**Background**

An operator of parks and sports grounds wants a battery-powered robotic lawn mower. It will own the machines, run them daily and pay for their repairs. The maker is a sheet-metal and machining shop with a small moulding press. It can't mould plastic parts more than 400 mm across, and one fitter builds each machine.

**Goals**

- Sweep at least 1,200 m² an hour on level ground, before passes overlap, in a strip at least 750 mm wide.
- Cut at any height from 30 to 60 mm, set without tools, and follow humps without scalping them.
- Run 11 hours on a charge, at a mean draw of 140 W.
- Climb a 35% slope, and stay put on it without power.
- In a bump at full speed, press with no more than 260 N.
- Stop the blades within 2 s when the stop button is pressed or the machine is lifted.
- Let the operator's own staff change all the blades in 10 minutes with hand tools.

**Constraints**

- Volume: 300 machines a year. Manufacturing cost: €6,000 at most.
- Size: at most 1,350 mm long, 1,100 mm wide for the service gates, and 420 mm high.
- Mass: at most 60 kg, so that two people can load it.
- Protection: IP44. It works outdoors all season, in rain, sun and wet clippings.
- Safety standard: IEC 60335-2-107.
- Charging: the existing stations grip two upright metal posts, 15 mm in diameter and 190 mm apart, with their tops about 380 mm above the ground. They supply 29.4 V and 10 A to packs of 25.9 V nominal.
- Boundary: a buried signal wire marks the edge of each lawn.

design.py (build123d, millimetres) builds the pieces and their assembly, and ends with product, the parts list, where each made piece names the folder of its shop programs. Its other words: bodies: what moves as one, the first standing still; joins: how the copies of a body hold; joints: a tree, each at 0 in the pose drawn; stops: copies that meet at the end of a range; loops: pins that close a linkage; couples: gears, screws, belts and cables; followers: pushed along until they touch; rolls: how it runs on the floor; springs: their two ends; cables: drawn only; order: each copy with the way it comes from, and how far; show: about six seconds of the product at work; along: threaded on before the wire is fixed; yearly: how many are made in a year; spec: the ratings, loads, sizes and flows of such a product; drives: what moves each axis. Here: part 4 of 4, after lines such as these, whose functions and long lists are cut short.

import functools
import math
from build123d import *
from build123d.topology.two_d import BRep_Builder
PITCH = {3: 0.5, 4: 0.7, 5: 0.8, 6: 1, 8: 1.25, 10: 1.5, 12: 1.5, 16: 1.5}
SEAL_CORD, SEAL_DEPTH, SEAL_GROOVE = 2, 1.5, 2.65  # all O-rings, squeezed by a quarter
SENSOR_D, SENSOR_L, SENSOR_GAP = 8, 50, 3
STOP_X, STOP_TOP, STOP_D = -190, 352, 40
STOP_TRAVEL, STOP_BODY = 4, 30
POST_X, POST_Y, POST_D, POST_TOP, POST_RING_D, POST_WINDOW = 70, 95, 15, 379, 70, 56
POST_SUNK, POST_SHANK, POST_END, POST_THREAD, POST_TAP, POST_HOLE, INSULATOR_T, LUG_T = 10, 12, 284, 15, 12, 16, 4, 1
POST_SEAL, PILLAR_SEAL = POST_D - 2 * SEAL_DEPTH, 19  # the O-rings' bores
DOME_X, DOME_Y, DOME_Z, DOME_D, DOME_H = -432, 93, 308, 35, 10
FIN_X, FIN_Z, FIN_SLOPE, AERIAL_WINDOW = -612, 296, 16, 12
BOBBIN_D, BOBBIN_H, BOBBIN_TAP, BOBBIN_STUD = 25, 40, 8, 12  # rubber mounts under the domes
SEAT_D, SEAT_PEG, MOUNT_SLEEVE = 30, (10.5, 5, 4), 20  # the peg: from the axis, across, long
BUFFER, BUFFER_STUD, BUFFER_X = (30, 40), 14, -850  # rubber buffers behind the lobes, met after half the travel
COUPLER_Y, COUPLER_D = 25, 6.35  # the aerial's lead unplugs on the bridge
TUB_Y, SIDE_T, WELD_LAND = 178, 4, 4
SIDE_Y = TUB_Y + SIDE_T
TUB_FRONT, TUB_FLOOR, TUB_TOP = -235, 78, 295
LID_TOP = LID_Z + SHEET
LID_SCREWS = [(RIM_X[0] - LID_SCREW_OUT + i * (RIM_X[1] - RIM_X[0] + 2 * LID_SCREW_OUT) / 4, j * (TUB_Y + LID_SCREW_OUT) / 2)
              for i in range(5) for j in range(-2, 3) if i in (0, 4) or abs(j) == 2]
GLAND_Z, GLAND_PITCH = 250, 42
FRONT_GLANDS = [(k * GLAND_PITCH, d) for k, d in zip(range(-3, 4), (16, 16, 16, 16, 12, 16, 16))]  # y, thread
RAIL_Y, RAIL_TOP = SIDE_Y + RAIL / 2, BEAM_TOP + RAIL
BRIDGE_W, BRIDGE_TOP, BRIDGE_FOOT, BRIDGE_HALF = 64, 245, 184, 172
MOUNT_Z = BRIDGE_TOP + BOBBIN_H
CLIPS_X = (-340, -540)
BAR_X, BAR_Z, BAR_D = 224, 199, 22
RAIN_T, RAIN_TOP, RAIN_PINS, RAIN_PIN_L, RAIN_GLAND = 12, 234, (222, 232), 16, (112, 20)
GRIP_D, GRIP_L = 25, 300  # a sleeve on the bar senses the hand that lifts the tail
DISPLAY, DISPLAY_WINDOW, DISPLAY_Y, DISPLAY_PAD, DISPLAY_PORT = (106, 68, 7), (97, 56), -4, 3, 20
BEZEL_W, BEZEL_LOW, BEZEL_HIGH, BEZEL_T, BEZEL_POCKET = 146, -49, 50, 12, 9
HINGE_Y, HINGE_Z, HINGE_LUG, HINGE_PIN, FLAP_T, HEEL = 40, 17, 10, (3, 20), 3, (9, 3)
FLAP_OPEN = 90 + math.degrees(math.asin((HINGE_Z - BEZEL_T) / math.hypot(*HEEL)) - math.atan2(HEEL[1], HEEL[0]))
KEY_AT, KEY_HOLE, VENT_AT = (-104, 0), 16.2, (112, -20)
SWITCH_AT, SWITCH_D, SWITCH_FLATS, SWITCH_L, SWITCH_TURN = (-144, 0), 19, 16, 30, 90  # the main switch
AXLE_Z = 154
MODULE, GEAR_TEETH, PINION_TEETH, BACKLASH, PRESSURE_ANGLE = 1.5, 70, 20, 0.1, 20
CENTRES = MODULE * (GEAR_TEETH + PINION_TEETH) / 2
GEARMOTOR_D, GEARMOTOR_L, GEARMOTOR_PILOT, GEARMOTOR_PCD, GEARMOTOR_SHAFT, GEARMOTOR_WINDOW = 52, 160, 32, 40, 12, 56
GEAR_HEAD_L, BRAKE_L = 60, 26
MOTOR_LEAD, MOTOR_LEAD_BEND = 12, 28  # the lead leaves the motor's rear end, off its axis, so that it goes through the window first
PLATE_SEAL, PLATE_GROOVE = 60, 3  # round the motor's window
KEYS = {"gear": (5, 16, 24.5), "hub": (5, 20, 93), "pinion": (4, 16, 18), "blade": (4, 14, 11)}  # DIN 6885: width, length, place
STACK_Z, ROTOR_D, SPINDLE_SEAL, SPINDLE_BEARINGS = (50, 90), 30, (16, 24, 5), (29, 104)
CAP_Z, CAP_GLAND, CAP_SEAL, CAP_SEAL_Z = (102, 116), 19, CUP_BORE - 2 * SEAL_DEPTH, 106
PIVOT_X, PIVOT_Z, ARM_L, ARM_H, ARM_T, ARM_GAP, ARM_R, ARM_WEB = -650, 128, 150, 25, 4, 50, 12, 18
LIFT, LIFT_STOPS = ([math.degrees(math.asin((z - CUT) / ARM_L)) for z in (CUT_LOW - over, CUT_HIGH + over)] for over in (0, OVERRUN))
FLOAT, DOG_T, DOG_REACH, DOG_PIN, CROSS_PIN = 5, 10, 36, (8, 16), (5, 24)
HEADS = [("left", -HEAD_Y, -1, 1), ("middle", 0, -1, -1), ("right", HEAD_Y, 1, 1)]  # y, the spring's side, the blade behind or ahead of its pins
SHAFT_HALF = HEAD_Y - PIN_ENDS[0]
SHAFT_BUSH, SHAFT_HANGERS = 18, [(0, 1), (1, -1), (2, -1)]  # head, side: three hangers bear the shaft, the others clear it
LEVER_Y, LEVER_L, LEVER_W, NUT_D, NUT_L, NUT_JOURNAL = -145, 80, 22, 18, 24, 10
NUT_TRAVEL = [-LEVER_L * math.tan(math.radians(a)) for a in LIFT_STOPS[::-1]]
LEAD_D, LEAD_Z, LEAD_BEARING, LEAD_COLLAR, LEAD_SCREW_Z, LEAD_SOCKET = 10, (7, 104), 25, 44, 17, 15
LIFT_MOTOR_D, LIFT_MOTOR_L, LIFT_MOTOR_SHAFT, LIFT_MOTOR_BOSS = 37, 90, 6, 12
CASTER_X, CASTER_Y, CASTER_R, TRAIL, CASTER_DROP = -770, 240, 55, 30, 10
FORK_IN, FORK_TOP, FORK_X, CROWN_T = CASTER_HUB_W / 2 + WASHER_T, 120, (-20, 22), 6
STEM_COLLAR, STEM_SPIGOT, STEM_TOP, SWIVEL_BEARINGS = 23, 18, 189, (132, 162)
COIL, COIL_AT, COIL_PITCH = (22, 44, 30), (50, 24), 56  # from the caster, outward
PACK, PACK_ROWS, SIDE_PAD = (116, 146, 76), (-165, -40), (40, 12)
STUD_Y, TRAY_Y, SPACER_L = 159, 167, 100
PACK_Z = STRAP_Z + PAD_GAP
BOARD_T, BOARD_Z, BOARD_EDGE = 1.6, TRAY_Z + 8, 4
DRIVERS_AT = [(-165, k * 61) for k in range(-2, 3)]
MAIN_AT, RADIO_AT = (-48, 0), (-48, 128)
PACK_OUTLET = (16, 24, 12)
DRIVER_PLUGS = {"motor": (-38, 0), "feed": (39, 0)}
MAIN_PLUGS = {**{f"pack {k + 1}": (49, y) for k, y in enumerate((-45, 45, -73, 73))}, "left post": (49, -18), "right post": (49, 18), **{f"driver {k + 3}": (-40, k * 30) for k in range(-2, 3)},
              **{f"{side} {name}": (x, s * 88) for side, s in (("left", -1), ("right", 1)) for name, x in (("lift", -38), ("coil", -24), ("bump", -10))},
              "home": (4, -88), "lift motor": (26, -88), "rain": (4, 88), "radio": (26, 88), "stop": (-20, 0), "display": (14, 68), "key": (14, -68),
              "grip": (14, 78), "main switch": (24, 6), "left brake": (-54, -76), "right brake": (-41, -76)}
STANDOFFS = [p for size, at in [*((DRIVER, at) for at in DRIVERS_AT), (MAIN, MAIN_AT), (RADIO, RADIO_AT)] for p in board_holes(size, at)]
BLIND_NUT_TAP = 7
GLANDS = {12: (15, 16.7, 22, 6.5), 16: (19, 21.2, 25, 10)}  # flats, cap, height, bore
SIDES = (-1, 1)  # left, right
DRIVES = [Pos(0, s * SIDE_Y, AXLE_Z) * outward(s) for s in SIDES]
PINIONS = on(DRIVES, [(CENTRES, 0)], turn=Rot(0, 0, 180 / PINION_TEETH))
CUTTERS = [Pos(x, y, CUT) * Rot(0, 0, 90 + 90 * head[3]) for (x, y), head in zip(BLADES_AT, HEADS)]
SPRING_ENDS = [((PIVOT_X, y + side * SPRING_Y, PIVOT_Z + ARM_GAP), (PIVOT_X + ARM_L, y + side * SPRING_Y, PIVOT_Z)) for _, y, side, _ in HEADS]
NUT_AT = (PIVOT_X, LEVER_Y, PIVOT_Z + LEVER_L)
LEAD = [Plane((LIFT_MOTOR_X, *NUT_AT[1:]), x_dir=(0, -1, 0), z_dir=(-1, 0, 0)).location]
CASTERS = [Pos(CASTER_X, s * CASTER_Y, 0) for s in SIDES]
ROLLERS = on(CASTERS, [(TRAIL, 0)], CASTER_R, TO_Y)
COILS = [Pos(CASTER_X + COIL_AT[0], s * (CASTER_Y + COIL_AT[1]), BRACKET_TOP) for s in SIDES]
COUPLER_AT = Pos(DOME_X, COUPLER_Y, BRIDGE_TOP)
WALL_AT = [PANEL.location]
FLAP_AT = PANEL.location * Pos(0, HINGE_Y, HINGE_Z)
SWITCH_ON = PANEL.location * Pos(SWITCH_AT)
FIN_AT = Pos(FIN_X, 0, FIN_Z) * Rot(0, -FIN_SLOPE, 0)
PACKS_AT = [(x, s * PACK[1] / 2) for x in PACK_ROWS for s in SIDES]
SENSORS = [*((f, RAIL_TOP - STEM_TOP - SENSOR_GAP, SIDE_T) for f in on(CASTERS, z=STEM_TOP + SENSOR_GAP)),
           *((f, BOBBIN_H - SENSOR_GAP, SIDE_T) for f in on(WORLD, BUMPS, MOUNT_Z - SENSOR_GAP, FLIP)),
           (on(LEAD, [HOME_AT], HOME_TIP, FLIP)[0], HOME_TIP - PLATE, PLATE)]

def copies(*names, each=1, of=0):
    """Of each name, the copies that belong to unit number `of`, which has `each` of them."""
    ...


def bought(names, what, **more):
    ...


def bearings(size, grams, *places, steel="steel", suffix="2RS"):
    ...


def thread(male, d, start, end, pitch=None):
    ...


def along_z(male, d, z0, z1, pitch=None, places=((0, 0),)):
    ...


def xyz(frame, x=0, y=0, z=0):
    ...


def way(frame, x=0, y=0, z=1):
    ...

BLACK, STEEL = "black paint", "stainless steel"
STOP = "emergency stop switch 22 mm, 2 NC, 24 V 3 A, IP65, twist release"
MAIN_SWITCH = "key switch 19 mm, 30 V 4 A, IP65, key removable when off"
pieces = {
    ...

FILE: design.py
    **bought("Hall sensor", "Hall sensor M8x1, 5 V, IP67", finish=STEEL, material="stainless steel", grams=12, threads=along_z(True, SENSOR_D, 0, SENSOR_L, 1)),
    **bought("Stop switch", STOP, finish="black plastic", material="PA6", grams=35, threads=along_z(True, 22, 0, -14, 1)),
    **bought("Stop button", STOP, finish="red plastic", material="PA6", grams=15),
    **bought("Switch nut", "ring nut M22x1", finish="black plastic", material="PA6", grams=3, threads=along_z(False, 22, 0, 6, 1)),
    **bought("Power key", "piezo key 16 mm, 24 V 0.2 A, IP68", finish="blue paint", material="aluminium", grams=9, threads=along_z(True, 16, 0, -16, 1)),
    **bought("Key nut", "ring nut M16x1", finish="aluminium", material="aluminium", grams=1, threads=along_z(False, 16, 0, 4, 1)),
    **bought("Main switch", MAIN_SWITCH, finish="chrome", material="zinc", grams=35, threads=along_z(True, SWITCH_D, 0, -SWITCH_L, 1)),
    **bought("Main key", MAIN_SWITCH, finish="blackened steel", material="brass", grams=18),
    **bought("Main switch nut", "ring nut M19x1", finish="chrome", material="brass", grams=4, threads=along_z(False, SWITCH_D, 0, 4, 1)),
    **bought("Grip sensor", "capacitive grip sensor, sleeve 22x25x300, 5 V, IP67", finish="black plastic", material="PVC", grams=45),
    **bought("Bobbin", "rubber bobbin mount 25 x 40, 55 Shore A, M6 female and M6 stud", finish="black rubber", material="rubber NR", grams=40,
             threads=along_z(False, 6, 0, BOBBIN_TAP + 1) + along_z(True, 6, BOBBIN_H, BOBBIN_H + BOBBIN_STUD)),
    **bought("Nose buffer", "rubber buffer 30 x 40, 45 Shore A, with M6 stud", finish="black rubber", material="rubber NR", grams=45, threads=along_z(True, 6, 0, -BUFFER_STUD)),
    **bought("Tray spacer", "hexagon spacer M5 x 100, female at both ends", finish="aluminium", material="aluminium", grams=12, threads=along_z(False, 5, 0, 14) + along_z(False, 5, SPACER_L, SPACER_L - 14)),
    **bought("Cable clip", "self-adhesive cable clip 15 x 12", finish="black plastic", material="PA6", grams=2),
    **bought("Axle seal", "shaft seal 25x35x7 NBR", finish="black rubber", material="rubber NBR", grams=7),
    **bought("Spindle seal", "shaft seal 16x24x5 NBR", finish="black rubber", material="rubber NBR", grams=3),
    **{name: {"bought": f"ORING {bore:g}x{SEAL_CORD}"} for name, bore in (("Cap seal", CAP_SEAL), ("Plate seal", PLATE_SEAL), ("Pillar seal", PILLAR_SEAL), ("Post seal", POST_SEAL), ("Hinge ring", HINGE_PIN[0]))},
    **bought("Vent", "pressure vent M12x1.5 with PTFE membrane and O-ring, IP67", finish="black plastic", material="PA6", grams=3, threads=along_z(True, 12, 0, -10)),
    **bought("Aerial coupler", "SMA bulkhead coupler, jack to jack", finish="brass", material="brass", grams=5, threads=along_z(True, COUPLER_D, 0, -12, 0.7)),
    **bought("Coupler nut", "SMA nut 1/4-36", finish="brass", material="brass", grams=0.5, threads=along_z(False, COUPLER_D, 0, 2, 0.7)),
    **bought("Post lug", "ring terminal M6, 2.5 mm2", finish="tin", material="copper", grams=2),
    **bought("Mount sleeve", "hexagon spacer M6 x 20, tapped through", finish=STEEL, material="stainless steel", grams=9, threads=along_z(False, 6, 0, MOUNT_SLEEVE)),
    **bought("Limit sleeve", "spacer sleeve 8.2x14x34", finish=STEEL, material="stainless steel", grams=27),
    **bought("Limit spacer", "spacer sleeve 8.2x14x12", finish=STEEL, material="stainless steel", grams=9.6),
    **bought("Dome sleeve", "spacer sleeve 6.2x8x2.5", finish=STEEL, material="stainless steel", grams=0.4),
    **bought("Cover sleeve", "spacer sleeve 6.2x8x4", finish=STEEL, material="stainless steel", grams=0.6),
    **bought("Dome cap", "push-in screw cover cap 11 mm", finish="black plastic", material="HDPE", grams=0.2),
    **bought("Wave washer", "wave washer 14x18.5x0.2 for a bearing of 19, 2 high when free", finish="blackened steel", material="spring steel", grams=0.2, flexible=True),
    **bought("Pivot bush", "flanged polymer bush 12x14x5", finish="dark grey plastic", material="acetal (POM)", grams=0.5),
    **bought("Shaft bush", "self-aligning flanged polymer bush 12x18x7", finish="dark grey plastic", material="acetal (POM)", grams=1.4),
    **bought("Pin bush", "flanged polymer bush 8x10x5", finish="dark grey plastic", material="acetal (POM)", grams=0.3),
    **bearings("6004", 69, "Axle"),
    **bearings("6004", 69, "Swivel", steel="stainless steel"),
    **bearings("6001", 22, "Lower", suffix="2RS C3"),  # both of its rings are pressed
    **bearings("6001", 22, "Thrust"),
    **bearings("608", 12, "Caster"),
    **bearings("698", 7, "Upper"),
    **bought("Carrier clip", "circlip DIN 472 42x1.75", finish="blackened steel", material="spring steel", grams=6, flexible=True),
    **bought("Swivel clip", "circlip DIN 472 42x1.75, stainless", finish=STEEL, material="spring steel", grams=6, flexible=True),
    **bought("Thrust clip, Cup clip", "circlip DIN 472 28x1.2", finish=STEEL, material="spring steel", grams=2, flexible=True),
    **bought("Stem clip", "circlip DIN 471 20x1.2, stainless", finish=STEEL, material="spring steel", grams=1.3, flexible=True),
    **bought("Pivot clip, Lift screw clip", "DIN6799 9", finish=STEEL),
    **bought("Head clip", "DIN6799 6", finish=STEEL),
    **{f"{name.title()} key": {"bought": f"parallel key DIN 6885 A {w}x{w}x{length}", "finish": "steel", "material": "steel", "grams": round(w * w * length / 135, 1)} for name, (w, length, _) in KEYS.items()},
    **bought("Gear washer, Wheel washer", "washer DIN 9021 M8", finish=STEEL, material="stainless steel", grams=6),
    **bought("Caster washer", "shim washer 8.4x14x1.6", finish=STEEL, material="stainless steel", grams=1),
    **bought("Tail washer", "ISO7089 M8", finish=STEEL),
    **bought("Post washer", "ISO7089 M12", finish=STEEL),
    **bought("Post spring washer", "DIN137 M12", finish=STEEL),  # keeps pillar and insulator tight as the acetal creeps and shrinks
    **bought("Post bolt", "ISO4017 M6x10", finish=STEEL),
    **bought("Post nut", "ISO4035 M12x1.5", finish=STEEL),
    **bought("Caster nut, Limit nut", "ISO7040 M8"),
    **bought("Stop nut", "ISO4035 M10"),  # two, locked against each other
    **bought("Sensor nut", "ISO4035 M8x1"),
    **bought("Small gland", "GLAND M12"),
    **bought("Large gland, Motor gland", "GLAND M16"),  # where two or three leads share one, its insert has a hole for each
    **bought("Small gland nut, Vent nut", "gland lock nut M12x1.5", finish="grey plastic", material="PA6", grams=1, threads=along_z(False, 12, 0, 5)),
    **bought("Large gland nut", "gland lock nut M16x1.5", finish="grey plastic", material="PA6", grams=2, threads=along_z(False, 16, 0, 5, 1.5)),
    **{name: {"bought": f"blind self-clinching nut M{m}, closed end", "finish": STEEL, "material": "stainless steel", "grams": 2, "threads": along_z(False, m, -0.9, BLIND_NUT_TAP)}
       for name, m in (("Side nut", 5), ("Panel nut", 4))},
    **bought("Cradle nut", "CLINCH M4"),
    **bought("Rim standoff", "STANDOFF M4x6"),
    **bought("Floor stud", "STUD M5x16"),
    **bought("Standoff", "STANDOFF M3x8"),
    **bought("Magnet", "MAGNET 6x3"),
    **bought("Case dowel", "ISO2338 5x16"),
    **bought("Dog pin", "slotted spring pin ISO 8752 8x16", finish="zinc steel", material="spring steel", grams=4),
    **bought("Cross pin", "slotted spring pin ISO 8752 5x24", finish="zinc steel", material="spring steel", grams=2.4),
    **bought("Rain electrode", "ISO2338 4x16", finish=STEEL),
    **bought("Hinge pin", "ISO2338 3x20", finish=STEEL),
    # Screws in the wet are stainless. Those in metal threads of drives, cutter heads, lift and casters are set with medium threadlocker; tapping screws and the posts' joints go in dry
    **bought("Cup screw, Guard screw", "ISO7380 M4x10", finish=STEEL),
    **bought("Blade screw, Coil screw, Lid screw", "ISO7380 M4x8", finish=STEEL),
    **bought("Tray screw", "ISO7380 M5x10"),
    **bought("Cover screw", "ISO7380 M6x10", finish=STEEL),
    **bought("Bobbin screw, Dome screw", "ISO7380 M6x12", finish=STEEL),
    **bought("Limit screw", "ISO7380 M8x70", finish=STEEL),
    **bought("Gear screw, Wheel bolt", "ISO7380 M8x16", finish=STEEL),
    **bought("Tail screw", "ISO7380 M8x30", finish=STEEL),
    **bought("Cap screw", "ISO4762 M3x12", finish=STEEL),
    **bought("Thrust screw", "ISO4762 M4x12", finish=STEEL),
    **bought("Bezel screw", "ISO4762 M4x16", finish=STEEL),
    **bought("Wheel motor screw, Carrier screw, Swivel screw", "ISO4762 M5x16", finish=STEEL),
    **bought("Drive bolt", "ISO4762 M5x45", finish=STEEL),
    **bought("Caster bolt", "ISO4762 M8x60", finish=STEEL),
    **bought("Lift motor screw", "ISO10642 M3x10", finish=STEEL),
    **bought("Case screw", "ISO10642 M4x16", finish=STEEL),
    **bought("Spindle screw", "ISO10642 M5x20", finish=STEEL),
    **bought("Board screw", "ISO7045 M3x6"),
    **bought("Coupling screw", "ISO4026 M4x4", finish=STEEL),
    **bought("Pinion screw", "ISO4026 M4x5"),
    **bought("Blade hub screw", "ISO4026 M4x10", finish=STEEL),
    **bought("Bumper sleeve", "spacer sleeve 8.2x12x12", finish=STEEL, material="stainless steel", grams=6),
    **bought("Bumper screw", "TAPPING 4.2x13", finish=STEEL),
    **bought("Dish screw, Tyre screw", "TAPPING 4.2x19", finish=STEEL),
    **bought("Holder screw", "TAPPING 4.2x25", finish=STEEL),
}
pieces["Lift screw"]["threads"] = along_z(True, LEAD_D, LEAD_Z[1], LEAD_COLLAR + 3.15)
pieces["Lift nut"]["threads"] = [thread(False, LEAD_D, (-NUT_D / 2, 0, 0), (NUT_D / 2, 0, 0))]

X, Y, UP, NX, NY, DOWN = [1, 0, 0], [0, 1, 0], [0, 0, 1], [-1, 0, 0], [0, -1, 0], [0, 0, -1]
bodies, joins, joints, stops, loops, couples, followers, drives, springs = {"frame": []}, [], [], [], [], [], [], [], []


def join(how, these, those):
    """Each of these to the one of those that is its share."""
    joins.extend([a, those[k * len(those) // len(these)], how] for k, a in enumerate(these))


def joint(name, kind, base, at, axis, parts, **more):
    bodies[name] = parts
    joints.append({"name": name, "type": kind, "on": base, "moves": name, "at": list(at), "axis": axis, **more})


def put(names, come=UP, travel=60, **more):
    return {"put": names, "from": list(come), "travel": travel, **more}


def group(name, *steps):
    return {"group": name, "steps": list(steps)}


# The frame is TIG welded, the tub's seams all round; the shell's halves are hot-gas welded and dressed
join("weld", copies("Side plate", each=2) + ["Rim-1"], ["Tub-1"])
join("weld", copies("Side plate", each=2), ["Rim-1"])
join("weld", copies("Rail", each=2), copies("Side plate", each=2))
join("weld", copies("Rail", "Caster plate", each=2) + copies("Hanger", each=6), ["Beam-1"])
join("weld", copies("Front bracket", each=2), copies("Rail", each=2))
join("weld", copies("Rail", each=2), ["Bridge-1"])
join("weld", ["Motor bracket-1", "Left shell-1"], ["Rail-1", "Right shell-1"])
join("press", copies("Side nut", each=12), copies("Side plate", each=2))
join("press", copies("Panel nut", "Floor stud", each=4), ["Tub-1"])
join("press", copies("Standoff", each=len(STANDOFFS)), ["Board tray-1"])
join("press", copies("Rim standoff", each=len(LID_SCREWS)), ["Rim-1"])
join("press", copies("Shaft bush", each=3), [f"Hanger-{2 * k + 1 + (s > 0)}" for k, s in SHAFT_HANGERS])
join("press", copies("Dome cap", each=2), copies("Dome", each=2))
join("glue", [*copies("Hinge pin", each=2), "Display-1"], ["Bezel-1"])
join("glue", copies("Rain electrode", each=2), ["Rain holder-1"])
join("glue", copies("Cable clip", each=4), copies("Rail", each=2))
join("glue", ["Left nose cap-1", "Right nose cap-1", "Fin-1", "Fin-1", "Aerial-1"], ["Left shell-1", "Right shell-1", "Left shell-1", "Right shell-1", "Fin-1"])
join("glue", copies("Magnet", each=7), [*copies("Stem", each=2), "Mount bar-1", "Mount bar-1", "Lever-2", "Bezel-1", "Flap-1"])
join("glue", [*copies("Mount seat", each=2), "Grip sensor-1"], ["Mount bar-1", "Mount bar-1", "Tail bar-1"])
join("glue", copies("Pack pad", each=4), ["Pack tray-1", "Pack strap-1", "Pack tray-2", "Pack strap-2"])
for k in range(2):
    join("glue", copies("Lip pad", each=4, of=k), copies("Pack tray", of=k))
    join("glue", copies("End pad", each=2, of=k), copies("Pack strap", of=k))
join("snap", ["Red post ring-1", "Grey post ring-1"], ["Left shell-1", "Right shell-1"])
join("snap", ["Red post ring-1", "Grey post ring-1"], copies("Pillar", each=2))

order = [
    put(["Tub-1"]), put(copies("Floor stud", each=4), DOWN, 20), put(copies("Panel nut", each=4), way(WALL_AT[0], z=-1), 10),
    *(step for k, s in enumerate(SIDES) for step in (group(f"side {k + 1}", put(copies("Side plate", of=k)), put(copies("Side nut", each=6, of=k), [0, -s, 0], 10)), put([f"@side {k + 1}"], [0, s, 0]))),
    group("rim", put(["Rim-1"]), put(copies("Rim standoff", each=len(LID_SCREWS)), DOWN, 20)), put(["@rim"]),
    put(["Rail-1"], NY), put(["Rail-2"], Y), put(["Beam-1"], DOWN), put(copies("Hanger", each=6), X, 30), put(copies("Caster plate", each=2), DOWN), put(copies("Front bracket", each=2)),
    put(["Motor bracket-1"], DOWN, 90), put(["Bridge-1"]), put(["Aerial coupler-1"], UP, 20), put(["Coupler nut-1"], DOWN, 20),
]
for k, (frame, face, _) in enumerate(SENSORS):
    front, back = copies("Sensor nut", each=2, of=k)
    order += [group(f"sensor {k + 1}", put(copies("Hall sensor", of=k)), put([back], way(frame), 40)), put([f"@sensor {k + 1}"], way(frame), 100), put([front], way(frame, z=-1), face + 20)]

# Wheel drives and wheels
for k, (side, s) in enumerate(zip(("left", "right"), SIDES)):
    c = lambda *names, each=1: copies(*names, each=each, of=k)
    out, inward, key_side = [0, s, 0], [0, -s, 0], way(PINIONS[k], 1, 0, 0)
    inner, outer = c("Axle bearing inner", each=2), c("Axle bearing outer", each=2)
    joint(f"{side} wheel", "hinge", "frame", xyz(DRIVES[k]), NY, c("Axle", "Axle spacer", "Gear", "Gear key", "Gear washer", "Gear screw", "Hub key", "Wheel hub", "Dish", "Tyre", "Tyre ring", "Wheel washer", "Wheel bolt")
          + inner + c("Dish screw", each=6) + c("Tyre screw", each=12))
    joint(f"{side} pinion", "hinge", "frame", xyz(PINIONS[k]), NY, c("Wheel motor shaft", "Pinion key", "Pinion", "Pinion screw"))
    couples.append({"follows": f"{side} pinion", "drive": f"{side} wheel", "ratio": -GEAR_TEETH / PINION_TEETH, "between": c("Pinion", "Gear")})
    drives.append({"joint": f"{side} wheel", "by": c("Wheel motor", "Wheel motor shaft"), "rated": 22, "peak": 30, "speed": 184, "brake": True})  # at 4.5 and 6.2 A, through 98:1
    join("press", outer + c("Axle seal"), c("Carrier"))
    join("press", inner, c("Axle"))
    join("press", c("Case dowel", each=2), c("Gear case"))
    order += [
        group(f"{side} gear case", put(c("Carrier")), put([inner[1], outer[1]], inward), put(c("Axle spacer"), inward), put([inner[0], outer[0]], inward), put(c("Carrier clip"), inward, 20), put(c("Axle seal"), out, 20),
              put(c("Axle"), out, 90), put(c("Gear case"), inward), put(c("Carrier screw", each=6), out), put(c("Case dowel", each=2), inward, 20), put(c("Gear key"), X, 8), put(c("Gear"), inward, 40),
              put(c("Gear washer"), inward, 20), put(c("Gear screw"), inward, 30), put(c("Case gasket"), inward, 20), put(c("Hub key"), X, 20)),
        group(f"{side} drive", put(c("Motor plate")), put(c("Wheel motor", "Wheel motor shaft"), inward), put(c("Wheel motor screw", each=4), out, 30), put(c("Pinion key"), key_side, 8), put(c("Pinion"), out, 30),
              put(c("Pinion screw"), way(PINIONS[k], 0, -1, 0), 10), put([f"@{side} gear case"], out), put(c("Case screw", each=2), inward, 30), put(c("Plate seal"), inward, GEARMOTOR_L + 12)),
        put([f"@{side} drive"], out, GEARMOTOR_L + 22), put(c("Drive bolt", each=6), out),
        group(f"{side} wheel", put(c("Dish")), put(c("Wheel hub"), inward), put(c("Dish screw", each=6), inward, 30), put(c("Tyre"), inward, 90), put(c("Tyre ring"), inward), put(c("Tyre screw", each=12), inward)),
        put([f"@{side} wheel"], out, 70), put(c("Wheel washer"), out), put(c("Wheel bolt"), out),
    ]

# Lift and cutter heads
joint("height", "hinge", "frame", (PIVOT_X, 0, PIVOT_Z), NY, ["Lift shaft-1", "Magnet-5", *copies("Dog", each=3), *copies("Dog pin", each=6), *copies("Lever", each=2), *copies("Cross pin", each=5)], range=LIFT_STOPS)
joint("lift nut", "slide", "frame", NUT_AT, X, ["Lift nut-1"], range=NUT_TRAVEL)
joint("lift screw", "hinge", "frame", NUT_AT, X, ["Lift screw-1", "Stop nut-1", "Stop nut-2", "Coupling screw-1", "Thrust bearing inner-1", "Lift screw clip-1", "Lift motor shaft-1"])
loops.append({"between": ["height", "lift nut"], "at": list(NUT_AT), "axis": Y, "type": "slot", "along": UP})
couples.append({"follows": "lift screw", "drive": "lift nut", "ratio": -360 / PITCH[LEAD_D], "between": ["Lift screw-1", "Lift nut-1"]})
stops += [{"joint": "lift nut", "at": NUT_TRAVEL[0], "between": ["Lift nut-1", "Stop nut-1"]}, {"joint": "lift nut", "at": NUT_TRAVEL[1], "between": ["Lift nut-1", "Lift screw-1"]}]
drives.append({"joint": "height", "by": ["Lift motor-1", "Lift motor shaft-1"], "rated": 38, "peak": 60, "speed": 0.8})
join("press", copies("Dog pin", each=6), copies("Dog", each=3))
join("press", copies("Cross pin", each=5), copies("Dog", each=3) + copies("Lever", each=2))
join("press", copies("Cross pin", each=5), ["Lift shaft-1"])
join("press", copies("Pivot bush", each=12), copies("Arm", each=6))
join("press", copies("Pin bush", each=12), copies("Arm", each=6))
join("press", ["Thrust bearing outer-1"], ["Thrust housing-1"])
order += [put(copies("Shaft bush", of=k), [0, -s, 0], 10) for k, s in SHAFT_HANGERS]
order += [
    put(["Lift motor-1", "Lift motor shaft-1"], X, 40), put(copies("Lift motor screw", each=4), NX, 15),
    group("lift screw", put(["Lift screw-1"]), put(["Thrust bearing inner-1", "Thrust bearing outer-1"], X, 30), put(["Lift screw clip-1"], way(LEAD[0], -1, 0, 0), 15), put(["Thrust housing-1"], X, 40),
          put(["Thrust clip-1"], NX, 80), put(["Lift nut-1"], NX, 60), put(["Stop nut-1"], NX, 20), put(["Stop nut-2"], NX, 20)),
    {"put": ["@lift screw"], "path": [[-18, 0, 0], [0, 0, 80]]}, {"put": copies("Thrust screw", each=2), "path": [[-16, 0, 0], [0, 0, 70]]}, put(["Thrust screw-3"], NX, 45), put(["Coupling screw-1"], UP, 30),
    put(["Lift cover-1"], NX, 100), put(["Cover sleeve-1"], UP, 10), put(["Cover screw-1"], UP, 20),
    group("lever", put(["Lever-2"]), put(["Magnet-5"], X, 10)), put(["@lever"], DOWN, 100), put(["Lever-1"], DOWN, 100),
]
hung = []
for k, (side, y, s, behind) in enumerate(HEADS):
    c = lambda *names, each=1: copies(*names, each=each, of=k)
    arms, out, pins_x = c("Arm", each=2), [0, s, 0], PIVOT_X + ARM_L
    bushes = [copies("Pivot bush", "Pin bush", each=2, of=2 * k + n) for n in range(2)]
    joint(f"{side} lower arm", "hinge", "height", (PIVOT_X, y, PIVOT_Z), NY, [arms[0], *bushes[0]], range=[0, FLOAT])
    joint(f"{side} upper arm", "hinge", "frame", (PIVOT_X, y, PIVOT_Z + ARM_GAP), NY, [arms[1], *bushes[1]])
    joint(f"{side} head", "hinge", f"{side} lower arm", (pins_x, y, PIVOT_Z), NY, c("Cradle", "Motor cup", "Blade stator", "Lower bearing outer", "Upper bearing outer", "Spindle seal", "Motor cap", "Cap seal", "Motor gland", "Guard")
          + c("Cup clip", "Wave washer") + c("Cap screw", "Cradle nut", "Cup screw", "Guard screw", "Head clip", each=4) + c("Head pin", "Cradle ear", each=2))
    joint(f"{side} blade", "hinge", f"{side} head", xyz(CUTTERS[k]), UP, c("Spindle", "Blade rotor", "Lower bearing inner", "Upper bearing inner", "Seal sleeve", "Blade key", "Blade hub", "Blade hub screw", "Blade", "Skid", "Spindle screw")
          + c("Blade screw", each=4))
    loops.append({"between": [f"{side} upper arm", f"{side} head"], "at": [pins_x, y, PIVOT_Z + ARM_GAP], "axis": Y})
    followers.append({"joint": f"{side} lower arm", "between": [arms[0], c("Dog pin", each=2)[0]], "toward": -1})
    stops += [{"joint": f"{side} lower arm", "at": at, "between": [arms[0], dog_pin]} for at, dog_pin in zip((0, FLOAT), c("Dog pin", each=2))]
    springs.append({"copy": c("Spring")[0], "from": ["frame", list(SPRING_ENDS[k][0])], "to": [f"{side} head", list(SPRING_ENDS[k][1])]})
    drives.append({"joint": f"{side} blade", "by": c("Blade stator", "Blade rotor"), "rated": 0.38, "peak": 0.6, "speed": 18000})  # at 6 and 9 A
    join("glue", c("Blade stator", "Blade rotor"), c("Motor cup", "Spindle"))
    join("press", c("Lower bearing inner", "Upper bearing inner"), c("Spindle"))
    join("press", c("Lower bearing outer", "Spindle seal"), c("Motor cup"))
    join("press", c("Cradle nut", each=4), c("Cradle"))
    join("weld", c("Cradle ear", each=2), c("Cradle"))
    order += [
        group(f"{side} rotor", put(c("Spindle")), put(c("Blade rotor")), put(c("Upper bearing inner", "Upper bearing outer"))),
        group(f"{side} cap", put(c("Motor cap")), put(c("Cap seal"), DOWN, 20), put(c("Motor gland"), UP, 20)),
        # While the spindle is pressed in, the lower bearing's inner ring stands on the seal's sleeve, so that its balls carry nothing
        group(f"{side} motor", put(c("Motor cup")), put(c("Lower bearing inner", "Lower bearing outer"), UP, 90), put(c("Cup clip"), UP, 80), put(c("Blade stator"), UP, 80), put(c("Spindle seal"), DOWN, 20),
              put(c("Seal sleeve"), DOWN, 20), put([f"@{side} rotor"], UP, 120), put(c("Wave washer"), UP, 10), put([f"@{side} cap"], UP, 20), put(c("Cap screw", each=4), UP, 30)),
        *(group(f"{side} arm {n + 1}", put([arms[n]]), put(bushes[n][::2], Y, 10), put(bushes[n][1::2], NY, 10)) for n in range(2)),
        group(f"{side} head", put(c("Cradle")), put(c("Cradle ear", each=2)), put(c("Cradle nut", each=4), UP, 10), put([f"@{side} arm 1"], UP, 90), put([f"@{side} arm 2"], UP, 40), put(c("Head pin", each=2), out, 120),
              put(c("Head clip", each=4), NX, 10), put([f"@{side} motor"], UP, 150), put(c("Cup screw", each=4), DOWN, 20)),
        put([f"@{side} head"], DOWN, 220), put(c("Pivot pin"), out if y else Y, 115), put(c("Pivot clip", each=2), NX, 12),
        group(f"{side} dog", put(c("Dog")), put(c("Dog pin", each=2), out, 20)),
        {"put": [f"@{side} dog"], "path": [[0, -s * 12, 0], [0, 0, -200]]},
    ]
    hung += [put(c("Spring"), out, 20), put(c("Blade key"), way(CUTTERS[k], 1, 0, 0), 8), put(c("Blade hub"), DOWN, 30), put(c("Blade hub screw"), way(CUTTERS[k], 1, 0, 0), 20), put(c("Guard"), DOWN, 60),
             put(c("Guard screw", each=4), DOWN, 20)]
# Arms, dogs and levers lie in the notches of a jig, in line and clocked, while the shaft is fed through their lead-ins
order += [put(["Lift shaft-1"], Y, 2 * SHAFT_HALF + 10), put(copies("Cross pin", each=3), DOWN, 30), put(["Cross pin-4", "Cross pin-5"], X, 30), *hung]

# Casters
for k, side in enumerate(("left", "right")):
    c = lambda *names, each=1: copies(*names, each=each, of=k)
    inner, outer, wheel_inner, wheel_outer = (c(name, each=2) for name in ("Swivel bearing inner", "Swivel bearing outer", "Caster bearing inner", "Caster bearing outer"))
    joint(f"{side} swivel", "hinge", "frame", xyz(CASTERS[k], z=SWIVEL_BEARINGS[0]), UP, inner + c("Swivel spacer"))
    joint(f"{side} caster drop", "slide", f"{side} swivel", xyz(CASTERS[k], z=SWIVEL_BEARINGS[0]), DOWN, c("Stem", "Fork crown", "Stem clip", "Magnet", "Caster spacer", "Caster bolt", "Caster nut") + wheel_inner + c("Caster washer", "Fork leg", each=2),
          range=[0, CASTER_DROP], holds_by="load")
    joint(f"{side} caster wheel", "hinge", f"{side} caster drop", xyz(ROLLERS[k]), NY, c("Caster wheel", "Caster tread") + wheel_outer)
    stops += [{"joint": f"{side} caster drop", "at": at, "between": [*c(name), ring]} for at, name, ring in zip((0, CASTER_DROP), ("Stem", "Stem clip"), inner)]
    springs.append({"copy": c("Stem spring")[0], "from": [f"{side} caster drop", xyz(CASTERS[k], z=FORK_TOP)], "to": [f"{side} swivel", xyz(CASTERS[k], z=SWIVEL_BEARINGS[0])]})
    join("weld", c("Stem") + c("Fork leg", each=2), c("Fork crown"))
    join("glue", c("Caster tread"), c("Caster wheel"))
    join("press", outer, c("Swivel housing"))
    join("press", wheel_outer, c("Caster wheel"))
    order += [
        group(f"{side} swivel", put(c("Swivel housing")), put([inner[1], outer[1]], DOWN), put(c("Swivel spacer"), DOWN), put([inner[0], outer[0]], DOWN), put(c("Swivel clip"), DOWN, 20)),
        put([f"@{side} swivel"], DOWN), put(c("Swivel screw", each=3), DOWN, 20),
        group(f"{side} roller", put(c("Caster wheel")), put(c("Caster tread"), Y), put([wheel_inner[0], wheel_outer[0]], NY, 20), put(c("Caster spacer"), Y), put([wheel_inner[1], wheel_outer[1]], Y, 20)),
        group(f"{side} caster", put(c("Fork crown")), put(c("Fork leg", each=2), DOWN, 20), put(c("Stem")), put(c("Magnet"), UP, 10), put([f"@{side} roller"], DOWN, 80), put(c("Caster washer", each=2), DOWN, 70), put(c("Caster bolt"), Y, 70), put(c("Caster nut"), NY, 20),
              put(c("Stem spring"), UP, 80)),
        put([f"@{side} caster"], DOWN, 80), {"put": c("Stem clip"), "path": [[0, 0, 6], [-40, 0, 0]]}, put(c("Nose buffer"), NX, 20),
    ]

# Sensors, packs, boards, tail, lid and shell
joint("flap", "hinge", "frame", xyz(FLAP_AT), NY, ["Flap-1", "Magnet-7"], range=[0, FLAP_OPEN], holds_by=["Hinge ring-1", "Flap-1"])
joint("main key", "hinge", "frame", xyz(SWITCH_ON), way(SWITCH_ON), ["Main key-1"], range=[0, SWITCH_TURN], holds_by=["Main key-1", "Main switch-1"])
joint("stop button", "slide", "frame", (STOP_X, 0, STOP_TOP), DOWN, ["Stop button-1"], range=[0, STOP_TRAVEL], holds_by=["Stop button-1", "Stop switch-1"])
stops += [{"joint": "flap", "at": at, "between": ["Flap-1", "Bezel-1"]} for at in (0, FLAP_OPEN)]
stops += [{"joint": "stop button", "at": at, "between": ["Stop button-1", "Stop switch-1"]} for at in (0, STOP_TRAVEL)]
stops += [{"joint": "main key", "at": at, "between": ["Main key-1", "Main switch-1"]} for at in (0, SWITCH_TURN)]
OUTSIDE, INSIDE = way(WALL_AT[0]), way(WALL_AT[0], z=-1)
order += [
    put(copies("Boundary coil", each=2)), put(copies("Coil screw", each=4)), put(copies("Cable clip", each=4)),
    put(["Small gland-1", *copies("Large gland", each=6)], NX, 20), put(["Small gland nut-1", *copies("Large gland nut", each=6)], X, 20),
    put(["Vent-1"], OUTSIDE, 20), {"put": ["Vent nut-1"], "path": [way(WALL_AT[0], z=-50), [0, 0, 120]]},
    put(["Small gland-2", "Power key-1"], OUTSIDE, 30), put(["Main switch-1", "Main key-1"], OUTSIDE, 35),
    {"put": ["Small gland nut-2", "Key nut-1", "Main switch nut-1"], "path": [way(WALL_AT[0], z=-50), [0, 0, 120]]},
    put(copies("Pack tray", each=2), UP, 240), put(copies("Pack pad", each=4)[::2] + copies("Lip pad", each=8), UP, 240), *(put([pack], UP, 240) for pack in copies("Pack", each=4)),
    *(step for k in range(2) for step in (group(f"strap {k + 1}", put(copies("Pack strap", of=k)), put([f"Pack pad-{2 * k + 2}"], DOWN, 90), put(copies("End pad", each=2, of=k), DOWN, 60)), put([f"@strap {k + 1}"], UP, 240))),
    put(copies("Tray spacer", each=4), UP, 240),
    group("boards", put(["Board tray-1"]), put(copies("Standoff", each=len(STANDOFFS)), DOWN, 20), put([*copies("Driver board", each=5), "Main board-1", "Radio module-1"]), put(copies("Board screw", each=len(STANDOFFS)), UP, 20)),
    {"put": ["@boards"], "path": [[0, 0, 10], [20, 0, 0], [0, 0, 130]]}, put(copies("Tray screw", each=4), UP, 130),
    group("display", put(["Bezel-1"]), put(["Magnet-6"], OUTSIDE, 10), put(["Display-1"], INSIDE, 20), put(["Display pad-1"], INSIDE, 20)), put(["@display"], OUTSIDE, 30), put(copies("Bezel screw", each=4), OUTSIDE, 30),
    group("flap", put(["Flap-1"]), put(["Magnet-7"], INSIDE, 10)), put(["@flap"], OUTSIDE, 30), put(copies("Hinge ring", each=2), OUTSIDE, 20), put(["Hinge pin-1"], NY, 25), put(["Hinge pin-2"], Y, 25),
    group("tail bar", put(["Rain holder-1"]), put(copies("Rain electrode", each=2), UP, 20), put(["Tail bar-1"], Y, 380), put(["Grip sensor-1"], NY, 340)), put(["@tail bar"], X, 70),
    put(["Left bumper-1"], NY, 20), put(["Right bumper-1"], Y, 20), put(["Bumper sleeve-1"], NY, 20), put(["Bumper sleeve-2"], Y, 20),
    put(["Tail washer-1"], NY, 20), put(["Tail washer-2"], Y, 20), put(["Tail screw-1"], NY, 40), put(["Tail screw-2"], Y, 40), put(["Bumper screw-1"], Y, 20), put(["Holder screw-1"], NY, 30),
    *(step for k in range(2) for c in [lambda *names: copies(*names, of=k)] for step in (
        group(f"post {k + 1}", put(c("Charging post")), put(c("Post seal"), DOWN, 60)),
        group(f"pillar {k + 1}", put(c("Pillar")), put(c("Pillar seal"), DOWN, 20), put([f"@post {k + 1}"], UP, 60)))),
    group("lid", put(["Lid-1"]), put(["Stop switch-1", "Stop button-1"]), put(["Switch nut-1"], DOWN), put(["@pillar 1"]), put(["@pillar 2"]),
          *(put(copies(name, each=2), DOWN, 30) for name in ("Post insulator", "Post washer", "Post spring washer", "Post nut", "Post lug", "Post bolt"))),
    put(["Lid gasket-1"]), put(["@lid"], UP, 90), put(copies("Lid screw", each=len(LID_SCREWS)), UP, 20),
    group("mount bar", put(["Mount bar-1"]), put(["Magnet-3", "Magnet-4"], DOWN, 10), put(copies("Bobbin", each=2), DOWN, 20), put(copies("Mount sleeve", each=2), UP, 20), put(copies("Mount seat", each=2), UP, 30)),
    put(copies("Limit sleeve", each=2)), put(copies("Limit disc", each=4)[::2], UP, 20), put(["@mount bar"]), put(copies("Bobbin screw", each=2), DOWN, 20),
    put(copies("Limit spacer", each=2), UP, 20), put(copies("Limit disc", each=4)[1::2], UP, 20), put(copies("Limit screw", each=2), UP, 80), {"put": copies("Limit nut", each=2), "path": [[0, 0, -16], [50, 0, 0], [0, 0, 120]]},
    group("fin", put(["Fin-1"]), put(["Aerial-1"], way(FIN_AT, z=-1), 30)),
    group("shell", put(["Left shell-1"]), put(["Right shell-1"], Y), put(["Left nose cap-1", "Right nose cap-1"], NX, 150), put(["@fin"], way(FIN_AT), 30), put(["Red post ring-1", "Grey post ring-1"], UP, 45)),
    put(["@shell"], UP, 330), put(copies("Dome", each=2), UP, 20), put(copies("Dome sleeve", each=2), UP, 15), put(copies("Dome screw", each=2), UP, 30), put(copies("Dome cap", each=2), UP, 10),
    put(copies("Blade", each=3), DOWN, 30), put(copies("Blade screw", each=12), DOWN, 20), put(copies("Skid", each=3), DOWN, 20), put(copies("Spindle screw", each=3), DOWN, 30),
]

# Supply rails
#   VBAT 25.9 V (29.4 full), 4 x 15 A: the four packs, each behind its own fuse; charged with 10 A through the two posts, a fuse and an ideal diode
#   VSW 25.9 V, 2 A: VBAT through a fuse and the main switch. All below hang on it, so that the mower is dead once the key is out
#   VDRV 25.9 V, 40 A (27 A rated, 39 A peak): VBAT through relays K1 and K2 in series. Each coil's current runs through a contact of its own in the
#     stop button, so that the button cuts every drive. The capacitors are charged through a resistor before the relays close, and the controller
#     tries each relay for welding at every start. Then a 12 A fuse for each driver
#   VAUX 25.9 V, 1 A: VSW past the relays. On each driver board it gives 12 V for the gates, 5 V for the motor's Hall sensors, 3.3 V for the controller
#   5 V 1.5 A (step-down converter on VSW): display, radio, sensors; 3.3 V 0.3 A: controller, CAN, tilt sensor, coil amplifiers
# Drives, from left to right: driver 1 left blade, 2 left wheel, 3 middle blade, 4 right wheel, 5 right blade (blades 6 A, 9 A peak; wheels 4.5 A, 6.2 A peak).
#   One cable carries each motor's three phases (1 mm2), Hall sensors and thermistor; one feeds each driver with VDRV, VAUX, CAN and its slot's address. After a
#   stop they brake by shorting the windings, on VAUX. The wheels' brakes (0.25 A each, on leads of their own) are lifted by an output of the main board on VDRV,
#   so they fall in at a stop, in sleep and without power. The lift motor (0.43 A) and its encoder hang on the main board's bridge; its screw locks itself.
# Inputs of the main board, each with its own lead and plug: two lift sensors, grip sensor, two bump sensors, home sensor, two boundary coils, rain electrodes,
#   stop button, main switch, power key, display, and the radio module with its aerial. The lid's three leads and the aerial's lie in service loops.
cables, ON_BOARD = [], BOARD_Z + BOARD_T


def cable(d, *points, colour="black"):
    """Points are (place, direction) on the frame, or (body, place, direction)."""
    cables.append({"d": d, "finish": f"{colour} rubber", "through": [[p[0] if len(p) > 2 else "frame", list(p[-2]), list(p[-1])] for p in points]})


def into(plug, at=MAIN_AT, high=14):
    x, y = at[0] + plug[0], at[1] + plug[1]
    return ((x, y, ON_BOARD + high), DOWN), ((x, y, ON_BOARD), DOWN)


def out_of(plug, at=MAIN_AT, high=14):
    return [(place, UP) for place, _ in into(plug, at, high)[::-1]]


def gland(k, way, y=0, z=0):
    """Through the front wall's gland k, inward (way = 1) or outward."""
    return [((TUB_FRONT + x, FRONT_GLANDS[k][0] + y, GLAND_Z + z), [way, 0, 0]) for x in (-28, 9)[::way]]


def to_main(k, plug, y=0, z=0):
    """In through a gland, over the drivers and down to the main board."""
    x_end, y_end = MAIN_AT[0] + MAIN_PLUGS[plug][0], MAIN_PLUGS[plug][1]
    return [*gland(k, 1, y, z), ((x_end - 35, y_end, GLAND_Z + z), X), *into(MAIN_PLUGS[plug])]


for k, (x, y) in enumerate(PACKS_AT):
    plug, start = MAIN_PLUGS[f"pack {k + 1}"], (x + (PACK[0] - PACK_OUTLET[0]) / 2, y, PACK_Z + PACK[2] + PACK_OUTLET[2] / 2)
    cable(6, (start, X), *([((PACK_ROWS[1], plug[1], 173), X)] if k < 2 else []), ((22, plug[1], start[2] + 6 * (k < 2)), X), ((45, plug[1], 194), UP), ((45, plug[1], ON_BOARD + 14), UP),
          ((23, plug[1], ON_BOARD + 36), NX), *into(plug), colour="red")
for k, at in enumerate(DRIVERS_AT):
    a, b = out_of(MAIN_PLUGS[f"driver {k + 1}"]), into(DRIVER_PLUGS["feed"], at)
    span = Vector(b[0][0]) - Vector(a[1][0])
    cable(5, *a, (Vector(a[1][0]) + span / 2 + Vector(0, 0, span.length / 2), span.normalized()), *b, colour="red")
for k, (side, y, _, _) in enumerate(HEADS):
    head, top = f"{side} head", xyz(CUTTERS[k], -CAP_GLAND, 0, CAP_Z[1] + GLANDS[16][2])
    loop = [((-318, 0.7 * y, GLAND_Z + 16), [-0.6, y / 275, 0])] if y else [((x, 0, (BRIDGE_TOP + MOUNT_Z) / 2), NX) for x in (DOME_X + 50, DOME_X - 50)]
    cable(8, *out_of(DRIVER_PLUGS["motor"], DRIVERS_AT[2 * k], 30), *gland(3 * k, -1), *loop, (head, Vector(top) + (0, 0, 8), DOWN), (head, xyz(CUTTERS[k], -CAP_GLAND, 0, STACK_Z[1] + 8), DOWN))

for side, s, k in (("left", -1, 1), ("right", 1, 5)):
    driver, crown = DRIVERS_AT[2 + s], AXLE_Z + GEARMOTOR_D / 2
    x, rear, z, run, bend = CENTRES - s * MOTOR_LEAD, SIDE_Y - GEARMOTOR_L, AXLE_Z + MOTOR_LEAD, 240, MOTOR_LEAD_BEND
    cable(8, ((x, s * rear, z), [0, -s, 0]), *(((x, s * (rear - bend), high), UP) for high in (z + bend, run - bend)), ((x, s * rear, run), [0, s, 0]), ((x - 40, driver[1], run), NX),
          ((-173, driver[1], run), NX), *into(DRIVER_PLUGS["motor"], driver, 14))
    brake = MAIN_PLUGS[f"{side} brake"]
    cable(3, ((CENTRES, s * (SIDE_Y - GEARMOTOR_L + BRAKE_L / 2), crown - 2), UP), ((CENTRES, s * (SIDE_Y - GEARMOTOR_L + BRAKE_L / 2), 210), UP), ((CENTRES - 30, s * 30 - 8, 230), [-1, -0.3, 0]),
          ((MAIN_AT[0] + brake[0] + 24, brake[1] + 3 * s, 228), NX), *into(brake))
    rail = lambda dy: [*(((x, s * (RAIL_Y + dy), RAIL_TOP + 8), X) for x in CLIPS_X[::-1]), ((-295, s * 140, 240), [0.3, -s, 0.2])]
    cable(3, ((CASTER_X, s * CASTER_Y, STEM_TOP + SENSOR_GAP + SENSOR_L), UP), ((CASTER_X + 12, s * (CASTER_Y - 6), 254), [1, -0.6 * s, 0]), ((-690, s * (RAIL_Y - 2), 234), X), *rail(-2), *to_main(k, f"{side} lift", -2, 1.5))
    cable(3, (xyz(COILS[s > 0], COIL[0] / 2, 0, 12), X), ((-675, s * 235, 234), [1, -1.3 * s, 0]), ((-620, s * (RAIL_Y + 2), RAIL_TOP + 8), X), *rail(2), *to_main(k, f"{side} coil", 2, 1.5))
    bump = xyz(SENSORS[2 + (s > 0)][0], z=SENSOR_L)
    cable(3, (bump, DOWN), ((bump[0] + 16, bump[1], bump[2] - 16), X), ((-330, s * 80, 232), [1, 0.2 * s, 0.3]), *to_main(k, f"{side} bump", 0, -2))
    post = MAIN_PLUGS[f"{side} post"]
    cable(4, ((POST_X - 13, s * POST_Y, POST_END - 3), NX), ((-40, s * POST_Y, POST_END - 3), NX), ((-60, s * (POST_Y - 20), POST_END - 3), [0, -s, 0]), ((-40, s * (POST_Y - 40), POST_END - 3), X),
          ((30, s * (POST_Y - 40), POST_END - 3), X), ((48, s * 36, 274), [0, -s, -0.4]), ((26, s * 18, 264), NX), *into(post, high=40), colour="red" if s < 0 else "black")
cable(4, (xyz(LEAD[0], z=-LIFT_MOTOR_L), X), ((-420, -100, 200), [1, 1, 0]), ((-340, -46, 215), [1, 0.1, 0.4]), *to_main(2, "lift motor", -2))
cable(3, (xyz(SENSORS[4][0], z=SENSOR_L), X), ((-430, -96, 190), [1, 0.7, 0.2]), ((-340, -40, 210), [1, 0.1, 0.5]), *to_main(2, "home", 2))
cable(3, (xyz(FIN_AT, z=2), DOWN), ((FIN_X, 0, FIN_Z - 10), DOWN), ((FIN_X, 24, 262), Y), ((FIN_X, 130, 245), Y), ((FIN_X + 25, 155, 245), X), ((FIN_X + 50, 130, 245), NY), ((DOME_X - 90, 45, 262), [1, -1, 0.2]),
      ((DOME_X - 12, COUPLER_Y, BRIDGE_TOP + 28), X), (xyz(COUPLER_AT, z=16), DOWN), (xyz(COUPLER_AT, z=10), DOWN))
cable(3, (xyz(COUPLER_AT, z=-12), DOWN), (xyz(COUPLER_AT, z=-18), DOWN), (xyz(COUPLER_AT, 16, 0, -32), X), *gland(4, 1), ((-100, RADIO_AT[1], GLAND_Z), X), ((RADIO_AT[0] - 15, RADIO_AT[1], BOARD_Z + 9), DOWN))
cable(3, ((RADIO_AT[0] + 18, RADIO_AT[1], BOARD_Z + 9), UP), ((RADIO_AT[0] + 22, 108, 228), NY), *into(MAIN_PLUGS["radio"]), colour="grey")
cable(4, ((STOP_X, 0, LID_TOP - 42), DOWN), ((STOP_X + 16, 6, 246), [1, 0.4, 0]), ((-120, 24, 272), X), ((-10, 24, 272), X), ((14, 0, 272), NY), ((-10, -24, 272), NX), ((-44, -8, 256), [-1, 0.5, -0.5]),
      *into(MAIN_PLUGS["stop"], high=30), colour="yellow")
for d, plug, (x, y), z in ((4, "display", (0, DISPLAY_Y), BEZEL_POCKET - DISPLAY[2]), (3, "key", KEY_AT, -16), (4, "main switch", SWITCH_AT, -SWITCH_L)):
    cable(d, (xyz(WALL_AT[0], x, y, z), INSIDE), (xyz(WALL_AT[0], x, y, z - 20), INSIDE), ((10, MAIN_PLUGS[plug][1], 256), NX), *into(MAIN_PLUGS[plug], high=20), colour="grey")
for plug, dx, start in (("rain", 1.6, [((sum(RAIN_PINS) / 2, TUB_Y - RAIN_T / 2, RAIN_TOP - 9), NY), ((sum(RAIN_PINS) / 2, TUB_Y - RAIN_T - 8, RAIN_TOP - 9), NY), ((218, 126, 262), [-0.4, -0.6, 0.7])]),
                        ("grip", -1.6, [((BAR_X, GRIP_L / 2 - 50, BAR_Z + GRIP_D / 2), UP), ((212, 105, 256), [-0.3, 0.2, 1])])):
    cable(3, *start, *((xyz(WALL_AT[0], RAIN_GLAND[0] + dx, RAIN_GLAND[1], z), INSIDE) for z in (28, -10)), ((0, MAIN_PLUGS[plug][1], 246), NX), *into(MAIN_PLUGS[plug]))

# The shell floats by BUMP_TRAVEL on its rubber mounts: it trips a bump sensor at about 4, and meets the nose buffers at 8. It is listed with the frame
product = {
    "name": "Three-blade robotic lawn mower",
    "yearly": 300,
    "pieces": pieces, "bodies": bodies, "joins": joins, "joints": joints, "stops": stops, "loops": loops, "couples": couples, "followers": followers, "drives": drives, "springs": springs, "cables": cables, "order": order,
    "rolls": {"along": NX, "wheels": [["left wheel", "Tyre-1"], ["right wheel", "Tyre-2"], ["left caster wheel", "Caster tread-1"], ["right caster wheel", "Caster tread-2"]]},
    "show": [{"move": {"height": LIFT[1]}, "seconds": 1},
             {"move": {"height": LIFT[0], "left blade": 720, "middle blade": 720, "right blade": 720}, "seconds": 1.5},
             {"move": {"roll": 600, "left blade": 4320, "middle blade": 4320, "right blade": 4320}, "seconds": 3, "steady": True},
             {"move": {"height": 0, "left swivel": 60, "right swivel": 60, "flap": FLAP_OPEN}, "seconds": 1}],
    "spec": {"size": [1200, 977, 379], "grams": 55000, "volts": 25.9, "watts": 140, "ip": 44, "run_hours": 11},
}
